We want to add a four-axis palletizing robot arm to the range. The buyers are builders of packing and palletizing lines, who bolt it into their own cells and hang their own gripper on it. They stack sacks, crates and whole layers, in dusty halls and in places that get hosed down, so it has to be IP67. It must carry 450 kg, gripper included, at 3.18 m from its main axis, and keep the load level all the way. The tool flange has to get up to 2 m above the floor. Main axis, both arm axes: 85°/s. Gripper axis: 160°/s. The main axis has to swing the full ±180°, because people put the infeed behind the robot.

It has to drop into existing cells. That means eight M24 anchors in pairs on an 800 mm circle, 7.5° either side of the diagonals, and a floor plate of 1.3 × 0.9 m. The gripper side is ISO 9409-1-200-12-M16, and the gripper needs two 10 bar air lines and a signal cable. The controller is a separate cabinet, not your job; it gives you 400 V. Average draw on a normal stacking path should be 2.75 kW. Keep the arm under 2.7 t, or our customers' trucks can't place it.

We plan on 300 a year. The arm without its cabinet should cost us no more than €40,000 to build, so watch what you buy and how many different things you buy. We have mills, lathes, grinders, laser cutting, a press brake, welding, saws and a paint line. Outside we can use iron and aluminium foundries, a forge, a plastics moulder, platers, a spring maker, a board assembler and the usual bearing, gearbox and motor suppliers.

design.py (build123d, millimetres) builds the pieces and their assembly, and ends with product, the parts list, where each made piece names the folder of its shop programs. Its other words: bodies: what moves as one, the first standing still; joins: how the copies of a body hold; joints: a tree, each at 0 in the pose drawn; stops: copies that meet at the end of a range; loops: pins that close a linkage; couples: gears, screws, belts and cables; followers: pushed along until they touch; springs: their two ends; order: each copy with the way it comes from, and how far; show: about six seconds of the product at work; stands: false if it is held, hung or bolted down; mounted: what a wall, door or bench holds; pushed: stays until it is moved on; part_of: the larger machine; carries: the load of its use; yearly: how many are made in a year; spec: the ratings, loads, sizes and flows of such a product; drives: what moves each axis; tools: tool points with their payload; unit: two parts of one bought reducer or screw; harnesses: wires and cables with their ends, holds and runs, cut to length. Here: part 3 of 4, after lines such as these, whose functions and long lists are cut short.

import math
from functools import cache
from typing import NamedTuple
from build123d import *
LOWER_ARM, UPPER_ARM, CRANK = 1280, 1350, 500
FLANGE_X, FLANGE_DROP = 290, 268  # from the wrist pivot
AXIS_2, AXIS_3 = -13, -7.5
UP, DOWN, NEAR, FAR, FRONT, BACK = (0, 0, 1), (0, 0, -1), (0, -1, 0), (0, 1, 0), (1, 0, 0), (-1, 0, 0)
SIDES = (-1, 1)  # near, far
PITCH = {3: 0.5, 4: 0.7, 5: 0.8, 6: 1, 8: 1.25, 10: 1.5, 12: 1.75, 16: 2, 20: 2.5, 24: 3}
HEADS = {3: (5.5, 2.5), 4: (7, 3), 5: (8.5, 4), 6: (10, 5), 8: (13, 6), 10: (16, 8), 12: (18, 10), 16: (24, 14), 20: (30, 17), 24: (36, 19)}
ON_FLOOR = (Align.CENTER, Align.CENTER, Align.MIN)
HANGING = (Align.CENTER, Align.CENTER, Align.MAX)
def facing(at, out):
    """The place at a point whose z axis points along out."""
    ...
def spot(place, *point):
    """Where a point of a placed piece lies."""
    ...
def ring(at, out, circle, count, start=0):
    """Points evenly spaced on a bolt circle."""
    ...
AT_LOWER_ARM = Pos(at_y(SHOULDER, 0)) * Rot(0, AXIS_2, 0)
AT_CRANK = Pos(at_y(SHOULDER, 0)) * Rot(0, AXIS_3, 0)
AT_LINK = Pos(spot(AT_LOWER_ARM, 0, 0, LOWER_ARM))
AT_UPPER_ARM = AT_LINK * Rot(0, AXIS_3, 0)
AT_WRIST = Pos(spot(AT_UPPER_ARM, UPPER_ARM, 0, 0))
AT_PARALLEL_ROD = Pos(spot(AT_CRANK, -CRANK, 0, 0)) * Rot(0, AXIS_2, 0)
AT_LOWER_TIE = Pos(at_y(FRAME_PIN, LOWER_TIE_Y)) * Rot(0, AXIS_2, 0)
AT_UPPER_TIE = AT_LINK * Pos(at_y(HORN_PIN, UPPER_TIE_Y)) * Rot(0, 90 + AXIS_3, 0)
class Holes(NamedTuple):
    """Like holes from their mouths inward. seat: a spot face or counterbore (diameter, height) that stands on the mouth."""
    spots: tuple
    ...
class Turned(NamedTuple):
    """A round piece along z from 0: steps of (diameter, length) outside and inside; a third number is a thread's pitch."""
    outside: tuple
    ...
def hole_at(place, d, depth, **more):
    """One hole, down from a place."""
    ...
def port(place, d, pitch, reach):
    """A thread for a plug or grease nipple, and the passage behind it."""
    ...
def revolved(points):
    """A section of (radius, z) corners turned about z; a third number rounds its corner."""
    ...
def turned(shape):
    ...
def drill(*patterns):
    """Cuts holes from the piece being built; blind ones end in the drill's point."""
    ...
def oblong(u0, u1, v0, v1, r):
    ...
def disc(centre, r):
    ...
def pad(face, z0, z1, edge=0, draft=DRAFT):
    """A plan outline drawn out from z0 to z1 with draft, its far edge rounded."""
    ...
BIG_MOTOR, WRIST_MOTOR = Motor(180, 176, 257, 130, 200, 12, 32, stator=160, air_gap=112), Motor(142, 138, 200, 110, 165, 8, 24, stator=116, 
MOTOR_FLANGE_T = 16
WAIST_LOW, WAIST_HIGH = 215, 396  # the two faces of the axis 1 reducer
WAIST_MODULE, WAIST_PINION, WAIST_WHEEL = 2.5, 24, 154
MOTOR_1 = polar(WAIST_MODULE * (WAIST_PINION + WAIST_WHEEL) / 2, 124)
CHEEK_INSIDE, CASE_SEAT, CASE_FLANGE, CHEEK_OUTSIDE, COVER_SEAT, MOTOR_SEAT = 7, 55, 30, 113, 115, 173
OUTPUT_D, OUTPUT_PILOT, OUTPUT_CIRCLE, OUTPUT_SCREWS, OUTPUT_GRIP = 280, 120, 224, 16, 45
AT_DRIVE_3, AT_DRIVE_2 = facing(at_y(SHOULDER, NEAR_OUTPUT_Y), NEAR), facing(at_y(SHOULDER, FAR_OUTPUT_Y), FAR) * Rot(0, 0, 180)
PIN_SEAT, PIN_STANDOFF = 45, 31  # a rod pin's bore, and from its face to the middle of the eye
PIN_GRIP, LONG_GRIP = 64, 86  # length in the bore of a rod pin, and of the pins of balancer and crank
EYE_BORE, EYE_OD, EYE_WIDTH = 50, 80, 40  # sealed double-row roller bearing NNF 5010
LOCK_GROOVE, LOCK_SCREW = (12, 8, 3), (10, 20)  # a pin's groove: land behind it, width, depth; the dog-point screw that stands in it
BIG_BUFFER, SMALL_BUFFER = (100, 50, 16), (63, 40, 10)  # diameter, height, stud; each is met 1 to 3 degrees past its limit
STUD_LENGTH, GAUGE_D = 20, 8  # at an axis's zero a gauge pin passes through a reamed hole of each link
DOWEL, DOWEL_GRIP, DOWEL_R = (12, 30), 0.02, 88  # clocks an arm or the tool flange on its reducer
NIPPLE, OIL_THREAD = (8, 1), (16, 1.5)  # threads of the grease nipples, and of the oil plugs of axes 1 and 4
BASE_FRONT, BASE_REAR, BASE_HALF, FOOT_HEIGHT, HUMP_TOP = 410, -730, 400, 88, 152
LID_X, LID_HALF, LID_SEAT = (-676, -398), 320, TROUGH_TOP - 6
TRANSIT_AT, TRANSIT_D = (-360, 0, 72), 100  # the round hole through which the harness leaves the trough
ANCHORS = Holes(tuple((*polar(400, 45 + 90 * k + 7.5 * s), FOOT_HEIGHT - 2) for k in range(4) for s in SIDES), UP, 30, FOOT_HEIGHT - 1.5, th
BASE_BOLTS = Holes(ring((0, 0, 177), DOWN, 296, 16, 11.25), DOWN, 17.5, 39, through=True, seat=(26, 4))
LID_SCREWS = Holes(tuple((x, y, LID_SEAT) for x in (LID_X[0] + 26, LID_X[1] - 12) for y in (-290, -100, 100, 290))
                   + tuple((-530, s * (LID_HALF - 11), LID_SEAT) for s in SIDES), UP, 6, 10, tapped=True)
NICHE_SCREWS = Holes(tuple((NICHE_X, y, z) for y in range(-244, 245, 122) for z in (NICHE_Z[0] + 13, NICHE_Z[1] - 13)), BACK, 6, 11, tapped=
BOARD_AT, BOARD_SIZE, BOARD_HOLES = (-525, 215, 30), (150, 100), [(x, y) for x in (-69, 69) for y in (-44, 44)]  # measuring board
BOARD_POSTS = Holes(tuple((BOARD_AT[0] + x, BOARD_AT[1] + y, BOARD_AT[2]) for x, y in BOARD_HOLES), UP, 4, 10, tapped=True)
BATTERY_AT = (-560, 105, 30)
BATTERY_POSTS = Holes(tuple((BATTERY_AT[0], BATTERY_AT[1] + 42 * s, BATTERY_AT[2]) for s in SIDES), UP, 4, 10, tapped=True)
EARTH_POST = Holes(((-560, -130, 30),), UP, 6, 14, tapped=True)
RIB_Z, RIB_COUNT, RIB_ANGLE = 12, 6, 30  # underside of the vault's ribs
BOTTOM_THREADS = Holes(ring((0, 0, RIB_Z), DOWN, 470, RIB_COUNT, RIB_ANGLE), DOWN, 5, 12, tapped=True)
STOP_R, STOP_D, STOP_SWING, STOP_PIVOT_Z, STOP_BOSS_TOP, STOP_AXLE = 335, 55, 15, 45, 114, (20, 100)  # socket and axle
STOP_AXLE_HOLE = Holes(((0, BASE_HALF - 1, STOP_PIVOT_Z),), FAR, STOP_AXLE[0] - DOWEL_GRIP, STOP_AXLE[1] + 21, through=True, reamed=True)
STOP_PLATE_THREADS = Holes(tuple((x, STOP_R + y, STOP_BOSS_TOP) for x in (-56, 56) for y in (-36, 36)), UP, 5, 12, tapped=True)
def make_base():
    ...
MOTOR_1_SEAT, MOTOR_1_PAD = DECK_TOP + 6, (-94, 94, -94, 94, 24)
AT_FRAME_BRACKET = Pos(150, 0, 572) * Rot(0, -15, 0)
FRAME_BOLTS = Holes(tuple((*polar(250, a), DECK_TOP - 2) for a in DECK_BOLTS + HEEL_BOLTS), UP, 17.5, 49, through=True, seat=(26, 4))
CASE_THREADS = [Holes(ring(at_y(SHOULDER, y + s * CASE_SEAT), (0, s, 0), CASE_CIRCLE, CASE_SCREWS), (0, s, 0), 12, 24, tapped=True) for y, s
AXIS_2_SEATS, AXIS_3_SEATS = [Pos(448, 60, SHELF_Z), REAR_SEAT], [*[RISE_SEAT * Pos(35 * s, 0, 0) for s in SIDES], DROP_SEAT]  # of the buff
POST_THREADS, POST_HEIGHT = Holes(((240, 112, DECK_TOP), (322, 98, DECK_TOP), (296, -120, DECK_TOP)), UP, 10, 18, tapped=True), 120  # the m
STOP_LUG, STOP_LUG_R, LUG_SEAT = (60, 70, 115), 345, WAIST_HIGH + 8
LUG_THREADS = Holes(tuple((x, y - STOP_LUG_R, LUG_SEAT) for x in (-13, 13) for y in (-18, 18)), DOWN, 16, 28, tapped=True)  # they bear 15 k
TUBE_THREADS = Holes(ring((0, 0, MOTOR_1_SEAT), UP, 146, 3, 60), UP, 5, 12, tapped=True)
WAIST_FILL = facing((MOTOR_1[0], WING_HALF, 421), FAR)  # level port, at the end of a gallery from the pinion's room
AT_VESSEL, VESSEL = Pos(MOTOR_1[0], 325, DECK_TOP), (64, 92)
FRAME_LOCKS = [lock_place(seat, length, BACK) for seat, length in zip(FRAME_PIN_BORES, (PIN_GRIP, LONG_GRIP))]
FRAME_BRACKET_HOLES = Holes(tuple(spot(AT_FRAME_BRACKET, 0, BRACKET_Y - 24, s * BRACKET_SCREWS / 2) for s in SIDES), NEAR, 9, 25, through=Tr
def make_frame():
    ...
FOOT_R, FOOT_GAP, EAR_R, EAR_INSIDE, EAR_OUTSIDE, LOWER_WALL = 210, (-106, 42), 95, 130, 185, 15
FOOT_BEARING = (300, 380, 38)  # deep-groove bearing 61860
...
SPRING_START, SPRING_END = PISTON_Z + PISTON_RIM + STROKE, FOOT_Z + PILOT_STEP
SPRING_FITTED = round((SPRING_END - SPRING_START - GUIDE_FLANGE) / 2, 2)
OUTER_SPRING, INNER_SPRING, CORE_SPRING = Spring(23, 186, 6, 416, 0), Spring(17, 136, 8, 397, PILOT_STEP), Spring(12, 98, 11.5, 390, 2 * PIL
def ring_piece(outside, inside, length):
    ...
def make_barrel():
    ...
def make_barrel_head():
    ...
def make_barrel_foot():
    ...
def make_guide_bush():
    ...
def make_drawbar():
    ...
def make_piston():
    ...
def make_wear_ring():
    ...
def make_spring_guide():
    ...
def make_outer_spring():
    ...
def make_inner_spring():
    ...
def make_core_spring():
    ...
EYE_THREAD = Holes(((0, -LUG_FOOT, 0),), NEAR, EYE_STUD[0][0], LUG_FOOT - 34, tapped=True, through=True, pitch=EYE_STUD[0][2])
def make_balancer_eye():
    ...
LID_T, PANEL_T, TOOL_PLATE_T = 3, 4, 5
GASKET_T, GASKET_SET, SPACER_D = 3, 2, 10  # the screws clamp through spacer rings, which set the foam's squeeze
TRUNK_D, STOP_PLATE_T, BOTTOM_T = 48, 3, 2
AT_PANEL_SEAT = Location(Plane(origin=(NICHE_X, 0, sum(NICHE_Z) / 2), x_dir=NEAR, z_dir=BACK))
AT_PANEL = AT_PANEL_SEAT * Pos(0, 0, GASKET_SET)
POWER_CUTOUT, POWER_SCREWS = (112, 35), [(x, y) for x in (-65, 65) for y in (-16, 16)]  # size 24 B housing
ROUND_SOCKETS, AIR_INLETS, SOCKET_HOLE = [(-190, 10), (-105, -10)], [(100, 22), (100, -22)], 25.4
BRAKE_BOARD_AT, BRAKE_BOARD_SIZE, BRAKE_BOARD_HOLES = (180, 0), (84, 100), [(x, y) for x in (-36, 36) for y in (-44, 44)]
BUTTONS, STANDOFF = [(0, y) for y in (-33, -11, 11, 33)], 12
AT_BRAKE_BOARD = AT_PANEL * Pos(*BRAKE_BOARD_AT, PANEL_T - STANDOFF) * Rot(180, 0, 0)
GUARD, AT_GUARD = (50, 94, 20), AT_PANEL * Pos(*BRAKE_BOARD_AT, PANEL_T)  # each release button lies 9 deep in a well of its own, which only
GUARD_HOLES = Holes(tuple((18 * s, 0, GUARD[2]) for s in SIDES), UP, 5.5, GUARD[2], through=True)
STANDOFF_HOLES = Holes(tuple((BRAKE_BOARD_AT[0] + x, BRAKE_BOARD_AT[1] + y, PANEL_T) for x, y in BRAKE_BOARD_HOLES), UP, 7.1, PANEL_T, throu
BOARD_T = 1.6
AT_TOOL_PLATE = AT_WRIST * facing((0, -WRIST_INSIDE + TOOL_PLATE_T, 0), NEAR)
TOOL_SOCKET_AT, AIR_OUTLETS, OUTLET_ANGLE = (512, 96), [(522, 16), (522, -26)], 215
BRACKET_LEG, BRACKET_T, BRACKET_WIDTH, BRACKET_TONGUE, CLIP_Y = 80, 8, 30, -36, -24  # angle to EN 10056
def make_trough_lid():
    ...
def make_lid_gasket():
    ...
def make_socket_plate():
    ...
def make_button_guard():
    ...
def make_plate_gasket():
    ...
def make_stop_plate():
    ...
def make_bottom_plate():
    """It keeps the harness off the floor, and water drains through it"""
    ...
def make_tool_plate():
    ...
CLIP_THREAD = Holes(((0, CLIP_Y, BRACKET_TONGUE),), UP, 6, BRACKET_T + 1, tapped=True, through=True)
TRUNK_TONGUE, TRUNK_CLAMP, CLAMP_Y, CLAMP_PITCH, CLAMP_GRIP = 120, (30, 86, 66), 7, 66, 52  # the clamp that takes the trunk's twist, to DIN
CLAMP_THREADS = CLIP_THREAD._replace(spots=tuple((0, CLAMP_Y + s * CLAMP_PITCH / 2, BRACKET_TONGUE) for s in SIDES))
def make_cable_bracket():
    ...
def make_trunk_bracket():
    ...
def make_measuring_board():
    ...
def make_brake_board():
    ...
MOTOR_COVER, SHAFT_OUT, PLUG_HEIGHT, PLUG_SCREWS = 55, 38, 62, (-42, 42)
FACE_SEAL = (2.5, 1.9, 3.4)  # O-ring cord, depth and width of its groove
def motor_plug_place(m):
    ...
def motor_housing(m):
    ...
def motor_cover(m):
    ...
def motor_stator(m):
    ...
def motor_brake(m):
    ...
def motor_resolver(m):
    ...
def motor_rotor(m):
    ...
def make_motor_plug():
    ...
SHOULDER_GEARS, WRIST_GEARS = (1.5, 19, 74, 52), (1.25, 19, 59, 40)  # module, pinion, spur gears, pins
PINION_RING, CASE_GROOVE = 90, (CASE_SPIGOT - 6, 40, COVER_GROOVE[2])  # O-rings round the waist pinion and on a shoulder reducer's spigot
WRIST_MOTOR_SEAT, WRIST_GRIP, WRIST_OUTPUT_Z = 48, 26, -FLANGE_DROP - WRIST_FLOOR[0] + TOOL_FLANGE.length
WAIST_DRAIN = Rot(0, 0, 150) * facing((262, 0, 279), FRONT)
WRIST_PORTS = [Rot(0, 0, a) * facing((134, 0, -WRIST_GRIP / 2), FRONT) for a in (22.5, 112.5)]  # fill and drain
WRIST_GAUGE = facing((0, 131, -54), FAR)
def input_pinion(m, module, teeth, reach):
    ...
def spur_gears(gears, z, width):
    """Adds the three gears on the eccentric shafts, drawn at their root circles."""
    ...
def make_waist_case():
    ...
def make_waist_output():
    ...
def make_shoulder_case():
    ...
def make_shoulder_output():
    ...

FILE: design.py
def make_wrist_case():
    top, low, spigot = WRIST_MOTOR_SEAT, WRIST_OUTPUT_Z + 2, WRIST_SPIGOT / 2 - 0.06
    with BuildPart() as case:
        add(revolved([(98.05, low), (128, low), (131, low + 3), (131, -WRIST_GRIP - 12), (119, -WRIST_GRIP - 12), (119, -WRIST_GRIP), (134, -WRIST_GRIP), (134, 0), (spigot, 0), (spigot, top - 1), (spigot - 1, top),
                      (WRIST_MOTOR.spigot / 2, top), (WRIST_MOTOR.spigot / 2, -4), (88, -4), (88, -29.95), (98.05, -29.95)]))
        with Locations((0, 0, -WRIST_GRIP)), PolarLocations(WRIST_CIRCLE / 2, WRIST_SCREWS, 11.25):
            Cylinder(5.5, WRIST_GRIP, align=ON_FLOOR, mode=Mode.SUBTRACT)
            Cylinder(8.75, 50, align=HANGING, mode=Mode.SUBTRACT)
        with Locations((0, 0, top)), PolarLocations(WRIST_MOTOR.circle / 2, 4, 45):
            Hole(WRIST_MOTOR.screw / 2, 20)
        drill(*[hole for p in WRIST_PORTS for hole in port(p, *OIL_THREAD, 48)], hole_at(WRIST_GAUGE, GAUGE_D, 34, through=True))
    return case.part


def make_wrist_output():
    pilot = TOOL_FLANGE.inside[0][0] / 2 - 0.02
    with BuildPart() as output:
        add(revolved([(0, WRIST_OUTPUT_Z - 42), (pilot - 1, WRIST_OUTPUT_Z - 42), (pilot, WRIST_OUTPUT_Z - 41), (pilot, WRIST_OUTPUT_Z), (98, WRIST_OUTPUT_Z), (98, -30), (0, -30)]))
        spur_gears(WRIST_GEARS, -26, 16)
        with Locations(*[(x, y, WRIST_OUTPUT_Z) for x, y, _ in FLANGE_BOLTS.spots]):
            Cylinder(6, 26, align=ON_FLOOR, mode=Mode.SUBTRACT)
        drill(hole_at(WRIST_GAUGE, GAUGE_D, 42), Holes(((*WRIST_DOWEL_AT, WRIST_OUTPUT_Z),), DOWN, DOWEL[0] - DOWEL_GRIP, DOWEL[1] / 2, through=True))
    return output.part


# ---------------------------------------------------------------- Standard parts
@cache
def cap_screw(d, length):
    head, key = HEADS[d]
    with BuildPart() as screw:
        add(revolved([(0, -length), (d / 2 - 0.5, -length), (d / 2, 0.5 - length), (d / 2, 0), (head / 2, 0), (head / 2, 0.9 * d), (0.44 * head, d), (0, d)]))
        with BuildSketch(Plane.XY.offset(d)):
            RegularPolygon(key / 2, 6, major_radius=False)
        extrude(amount=-0.55 * d, mode=Mode.SUBTRACT)
    return screw.part


ELBOW_BEARING = (70, 125, 26.25, 24, 21, 2, 12.9, 20, 15.996, 14.144, -179.922, 199.5)  # 30214
LINK_BEARING = (60, 110, 23.75, 22, 19, 2, 11.8, 19, 14.931, 13.126, -170.172, 187.151)  # 30212
LINK_END_BEARING = (50, 110, 29.25, 27, 23, 2.5, 14.4, 15, 12.95, 11.04, -197, 216)  # 30310
WRIST_BEARING = (50, 90, 21.75, 20, 17, 1.5, 9.4, 20, 15.996, 14.12, -127.99, 143.474)  # 30210


def taper_bearing(d, outside, width, cone_width, cup_width, corner, roller, count, angle, lean, apex, reach):
    """Cup, and cone with rollers and cage, to the data sheet; the cup's back lies on z = 0, the cone's at z = width."""
    tan = lambda degrees: math.tan(math.radians(degrees))
    with BuildPart() as cup:
        Cylinder(outside / 2, cup_width, align=ON_FLOOR)
        fillet(cup.edges().filter_by(GeomType.CIRCLE).sort_by(Axis.Z)[0], 1.5)
        Cone(0.04 - apex * tan(angle), 0.04 + (cup_width - apex) * tan(angle), cup_width, align=ON_FLOOR, mode=Mode.SUBTRACT)
    long, low, high = 0.68 * cone_width, width - 0.87 * cone_width, width - 0.19 * cone_width
    r_low, r_high = ((z - apex) * tan(2 * lean - angle) + 0.05 for z in (low, high))
    cage, flare = (d + outside) / 4 + 0.2 * roller, 0.41 * cone_width * tan(lean)
    with BuildPart() as cone:
        with Locations((0, 0, (low + high) / 2)):
            Cone(cage - flare, cage + flare, 0.82 * cone_width)
            Cone(cage - flare - 0.12 * roller, cage + flare - 0.12 * roller, 0.82 * cone_width, mode=Mode.SUBTRACT)
        with Locations(*[Rot(0, 0, 360 * k / count) * Pos(0, 0, apex) * Rot(0, lean, 0) * Pos(0, 0, reach) for k in range(count)]):
            Cone((reach - long / 2) * tan(angle - lean), (reach + long / 2) * tan(angle - lean), long)
        add(revolved([(d / 2, width - cone_width), (r_low + 0.12 * roller, width - cone_width), (r_low + 0.12 * roller, low), (r_low, low), (r_high, high),
                      (r_high + 0.35 * roller, high), (r_high + 0.35 * roller, width), (d / 2, width)]))
        fillet(cone.edges().filter_by(GeomType.CIRCLE).group_by(Axis.Z)[-1].sort_by(SortBy.RADIUS)[0], corner)
    return cup.part, cone.part


def radial_bearing(d, outside, width):
    """Outer ring, and inner ring with its rolling elements, about z = 0."""
    h, mid, rib = width / 2, (d + outside) / 4, (outside - d) / 10
    track = lambda gap: [(mid + gap, h), (mid + gap, 0.7 * h + gap), (mid + rib + gap, 0.7 * h + gap), (mid + rib + gap, -0.7 * h - gap), (mid + gap, -0.7 * h - gap), (mid + gap, -h)]
    return (revolved([*track(0.03), (outside / 2 - 1, -h), (outside / 2, 1 - h), (outside / 2, h - 1), (outside / 2 - 1, h)]),
            revolved([(d / 2 + 1, h), (d / 2, h - 1), (d / 2, 1 - h), (d / 2 + 1, -h), *track(0)[::-1]]))


def shaft_seal(d, outside, width):
    return revolved([(d / 2 + 2, 0), (outside / 2 + 0.15, 0), (outside / 2 + 0.15, width), (outside / 2 - 2.5, width), (outside / 2 - 2.5, 2.5), (d / 2 + 3.5, 2.5), (d / 2 + 3.5, width - 1), (d / 2 + 2, width - 1), (d / 2 - 0.6, 0.7 * width)])


def lock_nut(d, outside, width):
    with BuildPart() as nut:
        add(revolved([(d / 2, 0), (outside / 2 - 4, 0), (outside / 2, 2.5), (outside / 2, width), (d / 2, width)]))
        with PolarLocations(outside / 2, 4):
            Box(6, 7, 3 * width, mode=Mode.SUBTRACT)
    return nut.part


def o_ring(inside, cord):
    with BuildPart() as seal:
        Torus((inside + cord) / 2, cord / 2)
    return seal.part


def hexagon(across, z0, z1):
    with BuildPart() as part:
        with BuildSketch(Plane.XY.offset(z0)):
            RegularPolygon(across / 2, 6, major_radius=False)
        extrude(amount=z1 - z0)
    return part.part


def make_oil_plug():
    with BuildPart() as plug:
        Cylinder(12.5, 4, align=ON_FLOOR)
        Cylinder(10, 12, align=HANGING)
        add(hexagon(10, -3.5, 4), mode=Mode.SUBTRACT)
    return plug.part


def make_drain_coupling():
    with BuildPart() as coupling:
        add(revolved([(0, -12), (10, -12), (10, 0), (13, 0), (13, 14), (19, 14), (19, 40), (14, 46), (0, 46)]))
        add(hexagon(27, 4, 13))
        add(pad(oblong(0, 52, -6, 6, 5), 16, 20, draft=0))  # the dust cap's strap
    return coupling.part


def buffer(d, height, stud):
    return revolved([(0, -STUD_LENGTH), (stud / 2, -STUD_LENGTH), (stud / 2, 0), (d / 2, 0), (d / 2, height, 5), (0, height)])


def dowel(d, length):
    return turned(Turned(((d, length),)))


def make_taper_plug():
    with BuildPart() as plug:
        Cylinder(OIL_THREAD[0] / 2, 10, align=HANGING)
        add(hexagon(8, -5, 0), mode=Mode.SUBTRACT)
    return plug.part


def make_expansion_vessel():
    r, height, stud = VESSEL[0] / 2, VESSEL[1], OIL_THREAD[0] / 2
    with BuildPart() as vessel:
        add(revolved([(0, -10), (stud, -10), (stud, 10), (r, 10, 6), (r, height, 6), (10, height), (10, height + 8, 2), (0, height + 8)]))
        add(hexagon(22, 0, 10))
        add(revolved([(0, -10), (4, -10), (4, 12), (r - 2, 12, 4), (r - 2, height - 2, 4), (6, height - 2), (6, height + 7), (0, height + 7)]), mode=Mode.SUBTRACT)
    return vessel.part


def make_grease_nipple():
    with BuildPart() as nipple:
        add(revolved([(0, -5), (NIPPLE[0] / 2, -5), (NIPPLE[0] / 2, 2), (2.4, 5), (2.4, 7), (3.25, 8.5), (2, 11), (0, 11)]))
        add(hexagon(9, 1, 4))
    return nipple.part


def make_lock_screw():
    d, length = LOCK_SCREW
    with BuildPart() as screw:
        add(revolved([(0, 0), (3.5, 0), (3.5, 5), (d / 2, 5), (d / 2, length), (0, length)]))
        add(hexagon(5, length - 5, length), mode=Mode.SUBTRACT)
    return screw.part


def make_cable_transit():
    """Four screws squeeze the split rubber between its plates, out against the hole and in round each cable; its fifteen bores are drawn as one"""
    r = TRANSIT_D / 2
    with BuildPart() as transit:
        add(revolved([(TRUNK_D / 2, -25), (r - 2, -25), (r - 2, -20), (r + 0.5, -19), (r + 0.5, 19), (r - 2, 20), (r - 2, 25), (TRUNK_D / 2, 25)]))
        add([Pos(p) * hexagon(10, 0, 5) for p in ring((0, 0, 25), UP, 2 * r - 20, 4, 45)])
    return transit.part


def make_panel_nut():
    with BuildPart() as nut:
        add(hexagon(30, -3.5, 0))
        Cylinder(12.5, 10, mode=Mode.SUBTRACT)
    return nut.part


SOCKET_TAIL, ELBOW_RISE, ELBOW_REACH, HOOD_RISE, HOOD_REACH = 16, 52, 42, 70, 44  # where cables and hoses leave their fittings


def round_socket(contacts):
    with BuildPart() as socket:
        add(revolved([(0, -SOCKET_TAIL), (12.5, -SOCKET_TAIL), (12.5, 0), (11.5, 4), (11.5, 22), (10, 22), (10, 10), (0, 10)]))
        add(hexagon(30, 0, 4))
        with Locations((0, 0, 10)), PolarLocations(7, contacts):
            Cylinder(0.5, 6, align=ON_FLOOR)
    return socket.part


def make_air_inlet():
    with BuildPart() as inlet:
        Cylinder(12.5, SOCKET_TAIL, align=HANGING)
        add(hexagon(30, 0, 18))
        Hole(4)
    return inlet.part


def make_air_elbow():
    with BuildPart() as elbow:
        Cylinder(12.5, SOCKET_TAIL, align=HANGING)
        add(hexagon(30, 0, 20))
        add(pad(disc((0, 0), 13), 0, ELBOW_RISE + 14, 8, 0))
        with Locations(facing((0, 0, ELBOW_RISE), FRONT)):
            Cylinder(11, ELBOW_REACH, align=ON_FLOOR)
            Cylinder(4, ELBOW_REACH, align=ON_FLOOR, mode=Mode.SUBTRACT)
        with Locations((0, 0, ELBOW_RISE + 7)):
            Cylinder(6.5, 100, align=HANGING, mode=Mode.SUBTRACT)
    return elbow.part


def make_tool_socket():
    with BuildPart() as socket:
        Cylinder(12.5, SOCKET_TAIL, align=HANGING)
        add(pad(oblong(-42, 42, -26, 26, 14), 0, 48, 10))
        add(pad(disc((0, 0), 17), 40, HOOD_RISE + 16, 10, 0))
        with Locations((-27, 0, 48), (27, 0, 48)):
            Cylinder(3.5, 6)  # heads of the hood's own screws
        with Locations(facing((0, 0, HOOD_RISE), NEAR)):
            Cylinder(11, HOOD_REACH, align=ON_FLOOR)
    return socket.part


def make_power_socket():
    with BuildPart() as socket:
        extrude(oblong(-70, 70, -21.5, 21.5, 5), 5)
        extrude(oblong(-59, 59, -21, 21, 6), 29)
        Box(POWER_CUTOUT[0] - 4, POWER_CUTOUT[1] - 2, SOCKET_TAIL, align=HANGING)
        with Locations((0, 0, 29)):
            Box(108, 34, 14, align=HANGING, mode=Mode.SUBTRACT)
        with Locations(*POWER_SCREWS):
            Hole(2.25)
    return socket.part


def make_brake_button():
    return revolved([(0, 0), (7.5, 0), (7.5, STANDOFF - PANEL_T), (6, STANDOFF - PANEL_T), (6, STANDOFF + 5), (3, STANDOFF + 5), (3, STANDOFF + 9), (0, STANDOFF + 9)])


def make_button_boot():
    return revolved([(6, 0), (8.5, 0), (8.5, 6), (5, 11), (0, 11), (0, 9.5), (4, 9.5), (6, 5.5)])


def make_standoff():
    r = STANDOFF_HOLES.d / 2 + 0.02  # the head, which is clinched flush into the plate, is drawn on its face
    return revolved([(0, -0.4), (4, -0.4), (4, 0), (r, 0), (r, STANDOFF), (2, STANDOFF), (2, 5.5), (0, 5.5)])


def make_tie_post():
    with BuildPart() as post:
        add(hexagon(17, 0, POST_HEIGHT))
        Cylinder(POST_THREADS.d / 2, 14, align=HANGING)
        with Locations((0, 0, POST_HEIGHT)):
            Hole(3, 14)
    return post.part


def make_jack_plug():
    with BuildPart() as plug:
        add(revolved([(0, -16), (5.4, -16), (6, -15.4), (6, 0), (0, 0)]))
        add(hexagon(6, -6, 0), mode=Mode.SUBTRACT)
    return plug.part


def make_battery():
    with BuildPart() as battery:
        extrude(oblong(-10, 10, -49, 49, 5), 2)
        add(pad(oblong(-28, 28, -32, 32, 6), 0, 22, 3, 0))
        with Locations((0, -42), (0, 42)):
            Hole(2.25)
    return battery.part


def make_trunk_clamp():
    """Its two halves and their insert are drawn as one"""
    with BuildPart() as clamp:
        Box(*TRUNK_CLAMP, align=ON_FLOOR)
        with Locations(facing((0, 0, TRUNK_CLAMP[2] / 2), FRONT)):
            Hole(TRUNK_D / 2)
        fillet(clamp.edges().filter_by(GeomType.CIRCLE), 3)
        with Locations((0, 0, TRUNK_CLAMP[2])), GridLocations(0, CLAMP_PITCH, 1, 2):
            CounterBoreHole(3.3, 5.5, TRUNK_CLAMP[2] - CLAMP_GRIP)
    return clamp.part


def clip_centre(d):
    """The middle of a cable clip's loop, from its screw hole."""
    return 0, d / 2 + 9, d / 2 + 2.8


def cable_clip(d):
    """A band that is wrapped round the bundle; the screw shuts its two tabs."""
    with BuildPart() as clip:
        extrude(oblong(-7.5, 7.5, -7.5, clip_centre(d)[1] - 1, 2), 2)
        with Locations(facing(clip_centre(d), FRONT)):
            Cylinder(d / 2 + 2.7, 17.4)
            Cylinder(d / 2, 18, mode=Mode.SUBTRACT)
        Cylinder(3.2, 6, mode=Mode.SUBTRACT)
        with BuildSketch(Plane.YZ):
            y = clip_centre(d)[1] - 3
            Polygon((-8, 1), (y, 1), (y, 5), (y - 0.04, 5), (y - 0.04, 1.04), (-8, 1.04), align=None)
        extrude(amount=10, both=True, mode=Mode.SUBTRACT)
    return clip.part


# ---------------------------------------------------------------- Places
FLIP = Rot(180, 0, 0)
ANCHOR_GRIP = FOOT_HEIGHT + 2  # the anchor bolts end at the floor, without their thread in the foundation
DRIVES = (AT_DRIVE_2, AT_DRIVE_3)
OUTPUTS = (AT_DRIVE_2 * Rot(0, 0, AXIS_2), AT_DRIVE_3 * Rot(0, 0, -AXIS_3))
COVERS = [p * Pos(0, 0, COVER_SEAT) for p in DRIVES]
AT_DRIVE_4 = AT_WRIST * Pos(WRIST_SEAT.at)
AT_FLANGE = AT_WRIST * Pos(FLANGE_X, 0, -FLANGE_DROP)
MOTORS = [Pos(*MOTOR_1, MOTOR_1_SEAT) * Rot(0, 0, 180), *[p * Pos(0, 0, MOTOR_SEAT) for p in DRIVES]]
AT_MOTOR_4 = AT_DRIVE_4 * Pos(0, 0, WRIST_MOTOR_SEAT) * Rot(0, 0, 180)
MOTOR_PLUGS = [p * motor_plug_place(BIG_MOTOR) for p in MOTORS] + [AT_MOTOR_4 * motor_plug_place(WRIST_MOTOR)]
ELBOW_ENDS, WRIST_ENDS = ([p * facing((0, 0, 0), (0, s, 0)) for s in SIDES] for p in (AT_LINK, AT_WRIST))
TIE_EYES = [AT_LOWER_TIE, AT_LOWER_TIE * Pos(0, 0, LOWER_ARM) * Rot(0, 180, 0), AT_UPPER_TIE * Rot(0, 0, 180), AT_UPPER_TIE * Pos(0, 0, UPPER_ARM) * Rot(0, 180, 0)]
BALANCER_EYES = [AT_BALANCER * Rot(-90, 0, 0), AT_DRAWBAR * Pos(0, 0, BALANCER_SHUT) * Rot(0, 180, 0) * Rot(-90, 0, 0)]
EYES = [p * facing((0, 0, 0), NEAR) for p in TIE_EYES] + BALANCER_EYES  # z points to the cap
ROD_ENDS = [AT_PARALLEL_ROD * facing((0, 0, 0), FAR), AT_PARALLEL_ROD * facing((0, 0, LOWER_ARM), NEAR)]
EYE_BEARINGS = EYES + [ROD_ENDS[1] * Pos(0, 0, s * EYE_WIDTH / 2) for s in SIDES]
EYE_CAPS = [p * Pos(0, 0, EYE_WIDTH / 2) for p in EYES]
LINK_BEARINGS = [ELBOW_ENDS[0] * Pos(0, 0, -LINK_SHOULDERS[0]) * FLIP, ELBOW_ENDS[0] * Pos(0, 0, -LINK_SHOULDERS[1])]
AT_TRUNK_CLAMP = AT_FRAME_BRACKET * Pos(0, CLAMP_Y, BRACKET_TONGUE)
BRACKETS = [*[AT_LOWER_ARM * p for p in LOWER_BRACKETS], *[AT_UPPER_ARM * p for p in UPPER_BRACKETS]]
CLIPS = [*[p * CLIP_THREAD.places()[0] for p in BRACKETS], *[AT_WRIST * p * Rot(0, 0, turn) for p, turn in zip(WRIST_CLIPS.places(), (32, 148))]]
CLIP_SIZES = [33, 33, 33, 33, 30, 16]
AT_STOP_PIN = Pos(0, STOP_R, STOP_PIVOT_Z) * Rot(0, -STOP_SWING, 0)
SMALL_BUFFERS = [*AXIS_3_SEATS, AT_CRANK * RIB_SEAT, AT_LOWER_ARM * TAIL_SEAT]
LOCKS = [*FRAME_LOCKS, AT_CRANK * CRANK_LOCK, *[AT_LINK * p for p in LINK_LOCKS], AT_WRIST * HORN_LOCK]
NIPPLES = [*[AT_LOWER_ARM * p for p in EAR_NIPPLES], AT_LINK * LINK_NIPPLE, *[AT_WRIST * p for p in WRIST_NIPPLES], AT_BALANCER * Pos(0, 0, FOOT_Z) * FOOT_NIPPLE]
TAPER_PLUGS = [WAIST_DRAIN, WAIST_FILL, *[AT_DRIVE_4 * p for p in WRIST_PORTS]]
DOWELS = [*[p * Pos(0, DOWEL_R) for p in OUTPUTS], AT_FLANGE * FLANGE_SLOT, *[AT_CRANK * p for p in WEIGHT_DOWELS.places()]]
PANEL_FITTINGS = [AT_PANEL * Pos(x, y, PANEL_T) for x, y in ROUND_SOCKETS + AIR_INLETS]
TOOL_FITTINGS = [AT_TOOL_PLATE * Pos(*TOOL_SOCKET_AT, TOOL_PLATE_T) * Rot(0, 0, -50), *[AT_TOOL_PLATE * Pos(x, z, TOOL_PLATE_T) * Rot(0, 0, OUTLET_ANGLE) for x, z in AIR_OUTLETS]]


def along(places, z):
    return [p * Pos(0, 0, z) for p in places]


if __name__ == "__main__":
    housing, cover, stator, rotor, brake, resolver = (f(BIG_MOTOR) for f in (motor_housing, motor_cover, motor_stator, motor_rotor, motor_brake, motor_resolver))
    shoulder_case, shoulder_output, motor_flange = make_shoulder_case(), make_shoulder_output(), make_motor_flange()
    shoulder_pinion, output_seal = input_pinion(BIG_MOTOR, *SHOULDER_GEARS[:2], 87), shaft_seal(OUTPUT_D, OUTPUT_D + 30.1, 15)
    face_ring, flange_ring = o_ring(BIG_MOTOR.spigot + 8, FACE_SEAL[0]), o_ring(COVER_GROOVE[0], 4)
    foot_outer, foot_inner = radial_bearing(*FOOT_BEARING)
    eye_outer, eye_inner = radial_bearing(EYE_BORE, EYE_OD, EYE_WIDTH)
    elbow_cup, elbow_cone = taper_bearing(*ELBOW_BEARING)
    link_cup, link_cone = taper_bearing(*LINK_BEARING)
    end_cup, end_cone = taper_bearing(*LINK_END_BEARING)
    wrist_cup, wrist_cone = taper_bearing(*WRIST_BEARING)
    inner_seal, outer_seal, wrist_seal, wrist_nut = shaft_seal(90, 110, 8), shaft_seal(100, 125, 12), shaft_seal(60, 80, 8), lock_nut(50, 70, 11)
    rod_eye, rod_pin, eye_cap, wrist_shaft, wrist_cap = make_rod_eye(), make_rod_pin(), make_eye_cap(), make_wrist_shaft(), make_wrist_cap()
    balancer_eye, outer_spring, inner_spring, core_spring, bracket = make_balancer_eye(), make_outer_spring(), make_inner_spring(), make_core_spring(), make_cable_bracket()
    motor_plug, oil_plug, drain, panel_nut, button = make_motor_plug(), make_oil_plug(), make_drain_coupling(), make_panel_nut(), make_brake_button()
    air_inlet, air_elbow, arm_clip = make_air_inlet(), make_air_elbow(), cable_clip(CLIP_SIZES[0])
    washer, cross_pin, standoff = ring_piece(44, 25, 4), ring_piece(CROSS_PIN_HOLE.d, 7.5, 65), make_standoff()
    spacer, boot, jack_plug, case_ring = ring_piece(SPACER_D, 6.4, GASKET_SET), make_button_boot(), make_jack_plug(), o_ring(CASE_GROOVE[0], 4)
    post, lock_screw, nipple, taper_plug, output_dowel = make_tie_post(), make_lock_screw(), make_grease_nipple(), make_taper_plug(), dowel(*DOWEL)
    big_buffer, small_buffer, lug_nut, tip_nut = buffer(*BIG_BUFFER), buffer(*SMALL_BUFFER), lock_nut(70, 92, 12), lock_nut(40, 58, 9)
    rod_outer, rod_inner = radial_bearing(*ROD_BEARING)
    seal_z = FACE_SEAL[1] / 2

    assembly = Compound(children=[
        Location() * make_base(),  # Base-1
        *[p * washer for p in ANCHORS.places()],  # Anchor washer
        *[p * cap_screw(24, ANCHOR_GRIP) for p in ANCHORS.places(4)],  # Anchor bolt
        facing(TRANSIT_AT, BACK) * make_cable_transit(),  # Cable transit-1
        AT_STOP_PIN * Pos(0, 0, -STOP_HEEL) * make_stop_pin(),  # Stop pin-1
        STOP_AXLE_HOLE.places(-14 - STOP_AXLE[1])[0] * dowel(STOP_AXLE[0] + SEAT, STOP_AXLE[1]),  # Stop axle-1
        Pos(0, 0, STOP_BOSS_TOP) * make_stop_plate(),  # Stop plate-1
        Pos(0, 0, RIB_Z - BOTTOM_T) * make_bottom_plate(),  # Bottom plate-1
        *[p * cap_screw(5, 12) for p in STOP_PLATE_THREADS.places(STOP_PLATE_T) + TUBE_THREADS.places(5) + BOTTOM_THREADS.places(BOTTOM_T)],  # Small screw
        *[p * spacer for p in NICHE_SCREWS.places() + LID_SCREWS.places()],  # Gasket spacer
        Pos(0, 0, LID_SEAT) * make_lid_gasket(),  # Lid gasket-1
        Pos(0, 0, LID_SEAT + GASKET_SET) * make_trough_lid(),  # Trough lid-1
        *[p * cap_screw(6, 12) for p in LID_SCREWS.places(GASKET_SET + LID_T)],  # Lid screw
        AT_PANEL_SEAT * make_plate_gasket(),  # Plate gasket-1
        AT_PANEL * make_socket_plate(),  # Socket plate-1
        *[p * cap_screw(6, 14) for p in NICHE_SCREWS.places(GASKET_SET + PANEL_T)],  # Plate screw
        AT_PANEL * Pos(0, 0, PANEL_T) * make_power_socket(),  # Power socket-1
        *[AT_PANEL * Pos(x, y, PANEL_T + 5) * cap_screw(4, 10) for x, y in POWER_SCREWS],  # Socket screw
        PANEL_FITTINGS[0] * round_socket(12),  # Round socket-1
        PANEL_FITTINGS[1] * round_socket(17),  # Signal socket-1
        *[p * air_inlet for p in PANEL_FITTINGS[2:]],  # Air inlet
        *[p * panel_nut for p in along(PANEL_FITTINGS, -PANEL_T) + along(TOOL_FITTINGS, -TOOL_PLATE_T)],  # Panel nut
        *[AT_BRAKE_BOARD * Pos(x, y, -STANDOFF) * standoff for x, y in BRAKE_BOARD_HOLES],  # Standoff
        AT_BRAKE_BOARD * make_brake_board(),  # Brake board-1
        *[AT_BRAKE_BOARD * Pos(x, y) * FLIP * button for x, y in BUTTONS],  # Brake button
        *[AT_BRAKE_BOARD * Pos(x, y, -STANDOFF) * FLIP * boot for x, y in BUTTONS],  # Button boot
        AT_GUARD * make_button_guard(),  # Button guard-1
        *[AT_GUARD * p * cap_screw(5, 25) for p in GUARD_HOLES.places()],  # Guard screw
        Pos(BOARD_AT) * make_measuring_board(),  # Measuring board-1
        *[p * cap_screw(4, 6) for p in [AT_BRAKE_BOARD * Pos(x, y, BOARD_T) for x, y in BRAKE_BOARD_HOLES] + BOARD_POSTS.places(BOARD_T)],  # Board screw
        Pos(BATTERY_AT) * make_battery(),  # Battery-1
        *[p * cap_screw(4, 10) for p in BATTERY_POSTS.places(2)],  # Battery screw
        EARTH_POST.places(1)[0] * ring_piece(11, 6.4, 0.7),  # Earth washer-1
        EARTH_POST.places(1.7)[0] * cap_screw(6, 12),  # Earth screw-1

        Location() * make_waist_case(),  # Waist reducer case-1
        Location() * make_waist_output(),  # Waist reducer output-1
        Pos(*MOTOR_1, WAIST_HIGH - seal_z) * o_ring(PINION_RING, FACE_SEAL[0]),  # Waist O-ring-1
        MOTORS[0] * input_pinion(BIG_MOTOR, WAIST_MODULE, WAIST_PINION, 96),  # Waist pinion-1
        *[p * cap_screw(16, 70) for p in BASE_BOLTS.places()],  # Base bolt
        Location() * make_frame(),  # Frame-1
        *[p * cap_screw(16, 80) for p in FRAME_BOLTS.places()],  # Frame bolt
        Pos(0, 0, MOTOR_1_SEAT + 5 - CABLE_TUBE.length) * make_cable_tube(),  # Cable tube-1
        Pos(0, -STOP_LUG_R, LUG_SEAT - STOP_LUG[2]) * make_stop_lug(),  # Stop lug-1
        *[p * cap_screw(16, 140) for p in LUG_THREADS.places(STOP_LUG[2])],  # Lug bolt
        *[p * big_buffer for p in AXIS_2_SEATS],  # Large damper
        *[p * small_buffer for p in SMALL_BUFFERS],  # Damper
        *[p * lock_screw for p in LOCKS],  # Lock screw
        *[p * nipple for p in NIPPLES],  # Grease nipple
        *[p * taper_plug for p in TAPER_PLUGS],  # Taper plug
        AT_VESSEL * make_expansion_vessel(),  # Expansion vessel-1
        *[p * output_dowel for p in along(DOWELS, -DOWEL[1] / 2)],  # Dowel

        *[p * shoulder_case for p in DRIVES],  # Shoulder reducer case
        *[p * shoulder_output for p in OUTPUTS],  # Shoulder reducer output

        *[p * output_seal for p in along(DRIVES, 10)],  # Shoulder reducer seal
        *[p * case_ring for p in along(DRIVES, CASE_GROOVE[1] + CASE_GROOVE[2] / 2)],  # Case O-ring
        *[p * shoulder_pinion for p in MOTORS[1:]],  # Shoulder pinion
        *[p * cap_screw(12, 50) for holes in CASE_THREADS[::-1] for p in holes.places(CASE_FLANGE)],  # Case bolt
        *[arm * p * cap_screw(16, 70) for arm, holes in ((AT_LOWER_ARM, ARM_BOLTS), (AT_CRANK, CRANK_BOLTS)) for p in holes.places()],  # Output bolt
        *[p * motor_flange for p in COVERS],  # Motor flange
        *[p * flange_ring for p in along(COVERS, COVER_GROOVE[1] + COVER_GROOVE[2] / 2)],  # Flange O-ring
        *[c * p * cap_screw(10, 30) for c in COVERS for p in COVER_HOLES.places()],  # Flange screw
        *[c * p * oil_plug for c in COVERS for p in OIL_PORTS.places()[:2]],  # Oil plug
        *[c * OIL_PORTS.places()[2] * drain for c in COVERS],  # Drain coupling
        *[p * housing for p in MOTORS],  # Motor housing
        *[p * cover for p in MOTORS],  # Motor cover
        *[p * stator for p in MOTORS],  # Motor stator
        *[p * rotor for p in MOTORS],  # Motor rotor
        *[p * brake for p in MOTORS],  # Motor brake
        *[p * resolver for p in MOTORS],  # Motor resolver
        *[p * face_ring for p in along([*MOTORS, *OUTPUTS], seal_z)],  # Face O-ring
        *[m * Pos(p) * cap_screw(12, 35) for m in MOTORS for p in ring((0, 0, MOTOR_FLANGE_T), UP, BIG_MOTOR.circle, 4, 45)],  # Motor screw
        *[p * motor_plug for p in MOTOR_PLUGS],  # Motor plug
        *[p * Pos(x, 0, 8) * cap_screw(4, 16) for p in MOTOR_PLUGS for x in PLUG_SCREWS],  # Plug screw

        AT_LOWER_ARM * make_lower_arm(),  # Lower arm-1
        AT_LOWER_ARM * facing((0, sum(CRANK_JOURNAL) / 2, 0), NEAR) * foot_outer,  # Foot bearing outer ring-1
        AT_CRANK * facing((0, sum(CRANK_JOURNAL) / 2, 0), NEAR) * foot_inner,  # Foot bearing inner ring-1
        AT_CRANK * make_crank(),  # Crank-1
        AT_CRANK * make_counterweight(),  # Counterweight-1
        *[AT_CRANK * p * cap_screw(20, 90) for p in WEIGHT_BOLTS.places()],  # Weight bolt
        ROD_ENDS[0] * Pos(0, 0, CRANK_BOSS_Y - LONG_GRIP) * make_crank_pin(),  # Crank pin-1
        ROD_ENDS[0] * rod_outer,  # Rod bearing outer ring-1
        ROD_ENDS[0] * rod_inner,  # Rod bearing inner ring-1
        ROD_ENDS[0] * Pos(0, 0, ROD_BEARING[2] / 2) * lock_nut(65, 85, 12),  # Crank nut-1
        AT_PARALLEL_ROD * make_parallel_rod(),  # Parallel rod-1
        AT_UPPER_ARM * facing(TAIL_BORES[1].at, NEAR) * Pos(0, 0, -TAIL_FLANGE) * make_tail_pin(),  # Tail pin-1
        *[AT_UPPER_ARM * p * cap_screw(8, 25) for p in TAIL_THREADS.places(TAIL_FLANGE)],  # Tail flange screw
        ROD_ENDS[1] * Pos(0, 0, EYE_WIDTH) * make_tail_sleeve(),  # Tail sleeve-1
        ROD_ENDS[1] * Pos(0, 0, TAIL_OUTSIDE - TAIL_SLEEVE.inside[-1][1]) * cap_screw(10, 50),  # Tail screw-1

        AT_UPPER_ARM * make_upper_arm(),  # Upper arm-1
        ELBOW_ENDS[0] * Pos(0, 0, ELBOW_ROOT) * make_link_shaft(),  # Link shaft-1
        ELBOW_ENDS[1] * Pos(0, 0, ELBOW_ROOT) * make_balancer_shaft(),  # Balancer shaft-1
        *[p * FLIP * lug_nut for p in along(ELBOW_ENDS, LUG_BACK)],  # Lug nut
        *[p * FLIP * inner_seal for p in along(ELBOW_ENDS, EAR_INSIDE + 9)],  # Elbow inner seal
        *[p * elbow_cup for p in along(ELBOW_ENDS, ELBOW_SHOULDER)],  # Elbow bearing outer ring
        *[p * elbow_cone for p in along(ELBOW_ENDS, ELBOW_SHOULDER)],  # Elbow bearing inner ring
        ELBOW_ENDS[0] * Pos(0, 0, ELBOW_CONE) * make_elbow_nut(),  # Elbow nut-1
        ELBOW_ENDS[1] * Pos(0, 0, ELBOW_CONE) * make_elbow_sleeve(),  # Elbow sleeve-1
        ELBOW_ENDS[1] * Pos(0, 0, ELBOW_CONE + ELBOW_SLEEVE.length) * lock_nut(65, 85, 12),  # Sleeve nut-1
        *[p * FLIP * outer_seal for p in along(ELBOW_ENDS, EAR_OUTSIDE - 1)],  # Elbow outer seal
        AT_LINK * make_link(),  # Link-1
        ELBOW_ENDS[0] * Pos(0, 0, 13 - LINK_HUB[0]) * FLIP * shaft_seal(82, 110, 12),  # Link seal-1
        LINK_BEARINGS[0] * link_cup,  # Link bearing outer ring-1
        LINK_BEARINGS[0] * link_cone,  # Link bearing inner ring-1
        LINK_BEARINGS[1] * end_cup,  # Link end bearing outer ring-1
        LINK_BEARINGS[1] * end_cone,  # Link end bearing inner ring-1
        LINK_BEARINGS[1] * Pos(0, 0, LINK_END_BEARING[2]) * lock_nut(50, 70, 11),  # Link nut-1
        ELBOW_ENDS[0] * Pos(0, 0, -LINK_HUB[1] - CAP_SPIGOT) * make_link_cap(),  # Link cap-1
        *[AT_LINK * p * cap_screw(6, 20) for p in LINK_CAP_THREADS.places(LINK_CAP_HOLES.depth)],  # Link cap screw

        AT_LOWER_TIE * make_lower_tie_tube(),  # Lower tie tube-1
        AT_UPPER_TIE * make_upper_tie_tube(),  # Upper tie tube-1
        *[p * rod_eye for p in TIE_EYES],  # Rod eye
        *[p * facing((0, 32.5, CROSS_PIN_Z), NEAR) * cross_pin for p in TIE_EYES],  # Cross pin
        *[p * rod_pin for p in along(EYES[:3], -PIN_STANDOFF - PIN_GRIP)],  # Rod pin
        EYES[3] * Pos(0, 0, JOURNAL - EYE_WIDTH / 2 - HORN_PIN_SHAPE.length) * make_horn_pin(),  # Horn pin-1
        EYES[3] * Pos(0, 0, -PIN_STANDOFF) * make_horn_spacer(),  # Horn spacer-1
        EYES[5] * Pos(0, 0, -PIN_STANDOFF - LONG_GRIP) * make_balancer_pin(),  # Balancer pin-1
        *[p * eye_outer for p in EYE_BEARINGS],  # Eye bearing outer ring
        *[p * eye_inner for p in EYE_BEARINGS],  # Eye bearing inner ring
        *[p * eye_cap for p in EYE_CAPS],  # Eye cap
        *[p * cap_screw(10, 25) for p in along(EYE_CAPS, EYE_CAP.inside[0][1])],  # Cap screw

        AT_WRIST * make_wrist_housing(),  # Wrist housing-1
        *[p * wrist_shaft for p in along(WRIST_ENDS, WRIST_ROOT)],  # Wrist shaft
        *[p * FLIP * tip_nut for p in along(WRIST_ENDS, TIP_BACK)],  # Tip nut
        *[p * FLIP * wrist_seal for p in along(WRIST_ENDS, WRIST_INSIDE + 10)],  # Wrist seal
        *[p * wrist_cup for p in along(WRIST_ENDS, WRIST_SHOULDER)],  # Wrist bearing outer ring
        *[p * wrist_cone for p in along(WRIST_ENDS, WRIST_SHOULDER)],  # Wrist bearing inner ring
        *[p * wrist_nut for p in along(WRIST_ENDS, WRIST_CONE)],  # Wrist nut
        *[p * wrist_cap for p in along(WRIST_ENDS, WRIST_BOSS - CAP_SPIGOT)],  # Wrist cap
        AT_DRIVE_4 * make_wrist_case(),  # Wrist reducer case-1
        AT_DRIVE_4 * make_wrist_output(),  # Wrist reducer output-1
        AT_MOTOR_4 * input_pinion(WRIST_MOTOR, *WRIST_GEARS[:2], 76),  # Wrist pinion-1
        *[AT_WRIST * p * cap_screw(10, 45) for p in WRIST_THREADS.places(WRIST_GRIP)],  # Wrist case bolt
        AT_MOTOR_4 * motor_housing(WRIST_MOTOR),  # Wrist motor housing-1
        AT_MOTOR_4 * motor_cover(WRIST_MOTOR),  # Wrist motor cover-1
        AT_MOTOR_4 * motor_stator(WRIST_MOTOR),  # Wrist motor stator-1
        AT_MOTOR_4 * motor_rotor(WRIST_MOTOR),  # Wrist motor rotor-1
        AT_MOTOR_4 * motor_brake(WRIST_MOTOR),  # Wrist motor brake-1
        AT_MOTOR_4 * motor_resolver(WRIST_MOTOR),  # Wrist motor resolver-1
        AT_MOTOR_4 * Pos(0, 0, seal_z) * o_ring(WRIST_MOTOR.spigot + 8, FACE_SEAL[0]),  # Wrist O-ring-1
        *[AT_MOTOR_4 * Pos(p) * cap_screw(8, 30) for p in ring((0, 0, MOTOR_FLANGE_T), UP, WRIST_MOTOR.circle, 4, 45)],  # Wrist motor screw
        AT_FLANGE * make_tool_flange(),  # Tool flange-1
        *[AT_FLANGE * p * cap_screw(12, 60) for p in FLANGE_BOLTS.places()],  # Tool flange bolt
        AT_TOOL_PLATE * make_tool_plate(),  # Tool plate-1
        *[AT_WRIST * p * cap_screw(8, 16) for p in TOOL_PLATE_THREADS.places(TOOL_PLATE_T)],  # Tool plate screw
        TOOL_FITTINGS[0] * make_tool_socket(),  # Tool socket-1
        *[p * air_elbow for p in TOOL_FITTINGS[1:]],  # Air elbow

        AT_BALANCER * Pos(0, 0, BARREL_START) * make_barrel(),  # Barrel-1
        AT_BALANCER * Pos(0, 0, HEAD_Z) * make_barrel_head(),  # Barrel head-1
        *[AT_BALANCER * Pos(0, 0, HEAD_Z) * p * jack_plug for p in JACK_THREADS.places()],  # Jack plug
        AT_BALANCER * Pos(0, 0, FOOT_Z) * make_barrel_foot(),  # Barrel foot-1
        AT_BALANCER * Pos(0, 0, FOOT_Z + GUIDE_BUSH.outside[-1][1] - GUIDE_BUSH.length) * make_guide_bush(),  # Guide bush-1
        AT_BALANCER * Pos(0, 0, BARREL_END - 0.5) * FLIP * shaft_seal(DRAWBAR_D, 74, 7),  # Wiper-1
        *[p * balancer_eye for p in BALANCER_EYES],  # Balancer eye
        AT_DRAWBAR * Pos(0, 0, PISTON_Z) * make_drawbar(),  # Drawbar-1
        AT_DRAWBAR * Pos(0, 0, PISTON_Z) * make_piston(),  # Piston-1
        AT_DRAWBAR * Pos(0, 0, PISTON_Z + PISTON.outside[0][1]) * make_wear_ring(),  # Wear ring-1
        AT_BALANCER * Pos(0, 0, (SPRING_START + SPRING_END - SPRING_GUIDE.length) / 2) * make_spring_guide(),  # Spring guide-1
        *[AT_BALANCER * Pos(0, 0, z) * outer_spring for z in (SPRING_END - SPRING_FITTED, SPRING_START)],  # Outer spring
        *[AT_BALANCER * Pos(0, 0, z + PILOT_STEP) * inner_spring for z in (SPRING_END - SPRING_FITTED, SPRING_START)],  # Inner spring
        *[AT_BALANCER * Pos(0, 0, z + CORE_SPRING.step) * core_spring for z in (SPRING_END - SPRING_FITTED, SPRING_START)],  # Core spring

        *[p * bracket for p in BRACKETS],  # Cable bracket
        *[p * cap_screw(8, 35) for p in FRAME_BRACKET_HOLES.places()],  # Frame bracket screw
        *[AT_LOWER_ARM * p * cap_screw(8, 45) for p in LOWER_BRACKET_HOLES.places()],  # Lower bracket screw
        *[AT_UPPER_ARM * p * cap_screw(8, 40) for p in UPPER_BRACKET_HOLES[0].places()],  # Upper bracket screw
        *[AT_UPPER_ARM * p * cap_screw(8, 25) for p in UPPER_BRACKET_HOLES[1].places()],  # Front bracket screw
        AT_FRAME_BRACKET * make_trunk_bracket(),  # Trunk bracket-1
        AT_TRUNK_CLAMP * make_trunk_clamp(),  # Trunk clamp-1
        *[AT_FRAME_BRACKET * p * cap_screw(6, 60) for p in CLAMP_THREADS.places(CLAMP_GRIP)],  # Clamp screw
        *[p * arm_clip for p in CLIPS[:4]],  # Arm clip
        CLIPS[4] * cable_clip(CLIP_SIZES[4]),  # Tool clip-1
        CLIPS[5] * cable_clip(CLIP_SIZES[5]),  # Motor clip-1
        *[p * post for p in POST_THREADS.places()],  # Tie post
        *[p * cap_screw(6, 12) for p in along(CLIPS, 2)],  # Clip screw
    ])


# ---------------------------------------------------------------- Product
WHITE = "#ecebe1 paint"


def copies(name, first, last=None):
    return [f"{name}-{k}" for k in range(first, (last or first) + 1)]


def made(folder, material, finish=WHITE, threads=()):
    return {"folder": folder, "material": material, "finish": finish, **({"threads": list(threads)} if threads else {})}


def bought(name, grams, finish="steel", material="steel", threads=()):
    return {"bought": name, "grams": grams, "finish": finish, "material": material, **({"threads": list(threads)} if threads else {})}


def screw(d, length, finish="blackened steel"):
    return {"bought": f"ISO4762 M{d}x{length}", "finish": finish}


def thread(male, d, start, end, pitch=None):
    return {"male": male, "d": d, "pitch": pitch or PITCH[d], "from": start, "to": end}


def tapped(d, points, z0, z1):
    return [thread(False, d, (x, y, z0), (x, y, z1)) for x, y, *_ in points]


def oil_threads(male, *places):
    return [thread(male, OIL_THREAD[0], spot(p, 0, 0, 0), spot(p, 0, 0, -10 if male else -14), OIL_THREAD[1]) for p in places]


def turned_threads(shape):
    return [thread(steps is shape.outside, step[0], (0, 0, z := sum(s[1] for s in steps[:k])), (0, 0, z + step[1]), step[2]) for steps in shape[:2] for k, step in enumerate(steps) if len(step) > 2]


def motor_pieces(prefix, name, m, grams):
    plug = [thread(False, 4, spot(motor_plug_place(m), x, 0, 0), spot(motor_plug_place(m), x, 0, -10)) for x in PLUG_SCREWS]
    return {f"{prefix} housing": bought(name, 0.2 * grams, WHITE, "aluminium"), f"{prefix} cover": bought(name, 0.06 * grams, WHITE, "aluminium", plug),
            f"{prefix} stator": bought(name, 0.37 * grams, "copper"), f"{prefix} rotor": bought(name, 0.24 * grams),
            f"{prefix} brake": bought(name, 0.12 * grams, "blackened steel"), f"{prefix} resolver": bought(name, 0.01 * grams)}


def bearing_pieces(prefix, name, outer, inner):
    return {f"{prefix} bearing {which} ring": bought(name, grams, "ground steel", "bearing steel 100Cr6") for which, grams in (("outer", outer), ("inner", inner))}


def seal(size, grams):
    return bought(f"rotary shaft seal {size}, type A, nbr", grams, "black rubber", "rubber NBR")


def shaft_nut(d, pitch, width, grams):
    return bought(f"self-locking shaft nut KM{d // 5}, M{d}x{pitch}", grams, threads=[thread(False, d, (0, 0, 0), (0, 0, width), pitch)])


def damper(d, height, stud, grams):
    return bought(f"polyurethane buffer {d} x {height} with M{stud} stud", grams, "#d8d6c4 plastic", "TPU", [thread(True, stud, (0, 0, 0), (0, 0, -STUD_LENGTH))])


def clip(d):
    return bought(f"wrap-round P-clip for a bundle of {d}, cushioned, after DIN 3016", 6 + d // 2, "zinc steel")


def motor(prefix, k):
    return [f"{prefix} {part}-{k}" for part in ("housing", "cover", "stator", "brake", "resolver", "rotor")]


def bearing(prefix, k):
    return [f"{prefix} bearing outer ring-{k}", f"{prefix} bearing inner ring-{k}"]


def pivot(k):
    """What stays with the pin of an eye."""
    return [f"Eye bearing inner ring-{k}", f"Eye cap-{k}", f"Cap screw-{k}"]


def hinge(name, on, moves, place, axis=FAR, **more):
    return {"name": name, "type": "hinge", "on": on, "moves": moves, "at": spot(place, 0, 0, 0), "axis": axis, **more}


def put(what, direction=None, travel=0):
    return {"put": [what] if isinstance(what, str) else what, **({"from": direction, "travel": travel} if direction else {})}


def lead(what, *moves):
    """A step whose way out is several (direction, length) moves."""
    return {**put(what), "path": [tuple(Vector(direction) * length) for direction, length in moves]}


def group(name, *steps):
    return {"group": name, "steps": list(steps)}


# The reducers are built to the robot maker's mounting drawing, with the gearing and ratings of the catalogue sizes
WAIST_REDUCER = "hollow cycloidal reducer, size 500C, 4900 N m, 239.6:1, with main bearings, seals, centre gear and input pinion"
SHOULDER_REDUCER = "cycloidal reducer, size 700N, 7000 N m, 203.5:1, with main bearings, output seal and input pinion"
WRIST_REDUCER = "cycloidal reducer, size 160N, 1600 N m, 125.2:1, sealed, with motor flange and input pinion"
PANEL_THREAD = [thread(True, 25, (0, 0, 0), (0, 0, -SOCKET_TAIL), 1.5)]
PORT_THREAD = [thread(True, 20, (0, 0, 0), (0, 0, -12), 1.5)]

PIECES = {
    "Base": made("base", "ductile iron"),
    "Frame": made("frame", "ductile iron"),
    "Motor flange": made("motor_flange", "cast iron"),
    "Lower arm": made("lower_arm", "ductile iron"),
    "Crank": made("crank", "ductile iron"),
    "Counterweight": made("counterweight", "cast iron"),
    "Parallel rod": made("parallel_rod", "ductile iron"),
    "Upper arm": made("upper_arm", "ductile iron"),
    "Link": made("link", "ductile iron"),
    "Wrist housing": made("wrist_housing", "ductile iron"),
    "Rod eye": made("rod_eye", "ductile iron"),
    "Lower tie tube": made("lower_tie_tube", "structural steel S355"),
    "Upper tie tube": made("upper_tie_tube", "structural steel S355"),
    "Rod pin": made("rod_pin", "alloy steel 42CrMo4"),
    "Balancer pin": made("balancer_pin", "alloy steel 42CrMo4"),
    "Crank pin": made("crank_pin", "alloy steel 42CrMo4", "ground steel", turned_threads(CRANK_PIN)),
    "Tail pin": made("tail_pin", "alloy steel 42CrMo4"),
    "Tail sleeve": made("tail_sleeve", "steel C45"),
    "Horn pin": made("horn_pin", "alloy steel 42CrMo4"),
    "Horn spacer": made("horn_spacer", "steel C45"),
    "Eye cap": made("eye_cap", "steel C45"),
    "Link shaft": made("link_shaft", "alloy steel 42CrMo4", "ground steel", turned_threads(LINK_SHAFT)),
    "Balancer shaft": made("balancer_shaft", "alloy steel 42CrMo4", WHITE, turned_threads(BALANCER_SHAFT)),
    "Elbow nut": made("elbow_nut", "steel C45", "blackened steel", turned_threads(ELBOW_NUT)),
    "Elbow sleeve": made("elbow_sleeve", "steel C45"),
    "Wrist shaft": made("wrist_shaft", "alloy steel 42CrMo4", "ground steel", turned_threads(WRIST_SHAFT)),
    "Link cap": made("link_cap", "aluminium 6061-T6"),
    "Wrist cap": made("wrist_cap", "aluminium 6061-T6"),
    "Stop pin": made("stop_pin", "alloy steel 42CrMo4"),
    "Stop lug": made("stop_lug", "steel C45"),
    "Stop plate": made("stop_plate", "mild steel S235", "blackened steel"),
    "Bottom plate": made("bottom_plate", "galvanised steel DX51D", "zinc steel"),
    "Cable tube": made("cable_tube", "acetal (POM)", "black plastic"),
    "Tool flange": made("tool_flange", "steel C45", "blackened steel"),
    "Barrel": made("barrel", "structural steel S355"),
    "Barrel head": made("barrel_head", "structural steel S355", WHITE, turned_threads(BARREL_HEAD)),
    "Barrel foot": made("barrel_foot", "structural steel S355"),
    "Guide bush": made("guide_bush", "phosphor bronze", "bronze"),
    "Balancer eye": made("balancer_eye", "ductile iron", WHITE, [thread(False, EYE_THREAD.d, EYE_THREAD.spots[0], (0, -EYE_OD / 2, 0), EYE_THREAD.pitch)]),
    "Drawbar": made("drawbar", "steel C45", "chrome", turned_threads(DRAWBAR)),
    "Piston": made("piston", "ductile iron", "steel", turned_threads(PISTON)),
    "Wear ring": made("wear_ring", "phosphor bronze", "bronze"),
    "Spring guide": made("spring_guide", "acetal (POM)", "white plastic"),
    "Outer spring": made("outer_spring", "spring steel", "blackened steel"),
    "Inner spring": made("inner_spring", "spring steel", "blackened steel"),
    "Core spring": made("core_spring", "spring steel", "blackened steel"),
    "Trough lid": made("trough_lid", "galvanised steel DX51D", "#a3c9c6 paint"),
    "Lid gasket": made("lid_gasket", "foam", "black rubber"),  # closed-cell EPDM, as is the next
    "Plate gasket": made("plate_gasket", "foam", "black rubber"),
    "Socket plate": made("socket_plate", "mild steel S235", "zinc steel"),
    "Button guard": made("button_guard", "aluminium 6061-T6", "aluminium"),
    "Tool plate": made("tool_plate", "mild steel S235", "zinc steel"),
    "Cable bracket": made("cable_bracket", "mild steel S235", "zinc steel"),
    "Trunk bracket": made("trunk_bracket", "mild steel S235", "zinc steel"),
    "Measuring board": made("measuring_board", "FR4", "green plastic"),
    "Brake board": made("brake_board", "FR4", "green plastic"),

    "Waist reducer case": bought(WAIST_REDUCER, 112000, WHITE, threads=tapped(16, BASE_BOLTS.spots, WAIST_LOW, WAIST_LOW + 38) + oil_threads(False, WAIST_DRAIN)),
    "Waist reducer output": bought(WAIST_REDUCER, 48000, WHITE, threads=tapped(16, FRAME_BOLTS.spots, WAIST_HIGH, WAIST_HIGH - 38)),
    "Waist pinion": bought(WAIST_REDUCER, 1200),
    "Shoulder reducer case": bought(SHOULDER_REDUCER, 38000, WHITE),
    "Shoulder reducer output": bought(SHOULDER_REDUCER, 52000, threads=tapped(16, ring((0, 0, 0), UP, OUTPUT_CIRCLE, OUTPUT_SCREWS), 0, 32)),
    "Shoulder reducer seal": bought(SHOULDER_REDUCER, 250, "black rubber", "rubber FKM"),
    "Shoulder pinion": bought(SHOULDER_REDUCER, 500),

    "Wrist reducer case": bought(WRIST_REDUCER, 17000, WHITE, threads=tapped(8, ring((0, 0, 0), UP, WRIST_MOTOR.circle, 4, 45), WRIST_MOTOR_SEAT, WRIST_MOTOR_SEAT - 20) + oil_threads(False, *WRIST_PORTS)),
    "Wrist reducer output": bought(WRIST_REDUCER, 12000, threads=tapped(12, FLANGE_BOLTS.spots, WRIST_OUTPUT_Z, WRIST_OUTPUT_Z + 26)),
    "Wrist pinion": bought(WRIST_REDUCER, 300),
    **motor_pieces("Motor", "AC servo motor 400 V 7.5 kW, 36 N m at 2000 rpm, 100 N m peak, 3500 rpm at most, IP67, with shaft seal, 24 V brake of 60 N m, resolver and thermistor", BIG_MOTOR, 27000),
    **motor_pieces("Wrist motor", "AC servo motor 400 V 3 kW, 14 N m at 2000 rpm, 38 N m peak, 3500 rpm at most, IP67, with shaft seal, 24 V brake of 20 N m, resolver and thermistor", WRIST_MOTOR, 13000),
    "Motor plug": bought("keyed modular hood, size 10 B: 4 contacts of 70 A, 12 screened signal contacts, M32 gland with a three-hole seal, IP67", 290, WHITE, "aluminium"),

    **bearing_pieces("Foot", "sealed deep-groove ball bearing 61860 C3, 300 x 380 x 38", 4200, 4700),
    **bearing_pieces("Elbow", "taper roller bearing 30214, 70 x 125 x 26.25", 420, 830),
    **bearing_pieces("Link", "taper roller bearing 30212, 60 x 110 x 23.75", 290, 590),
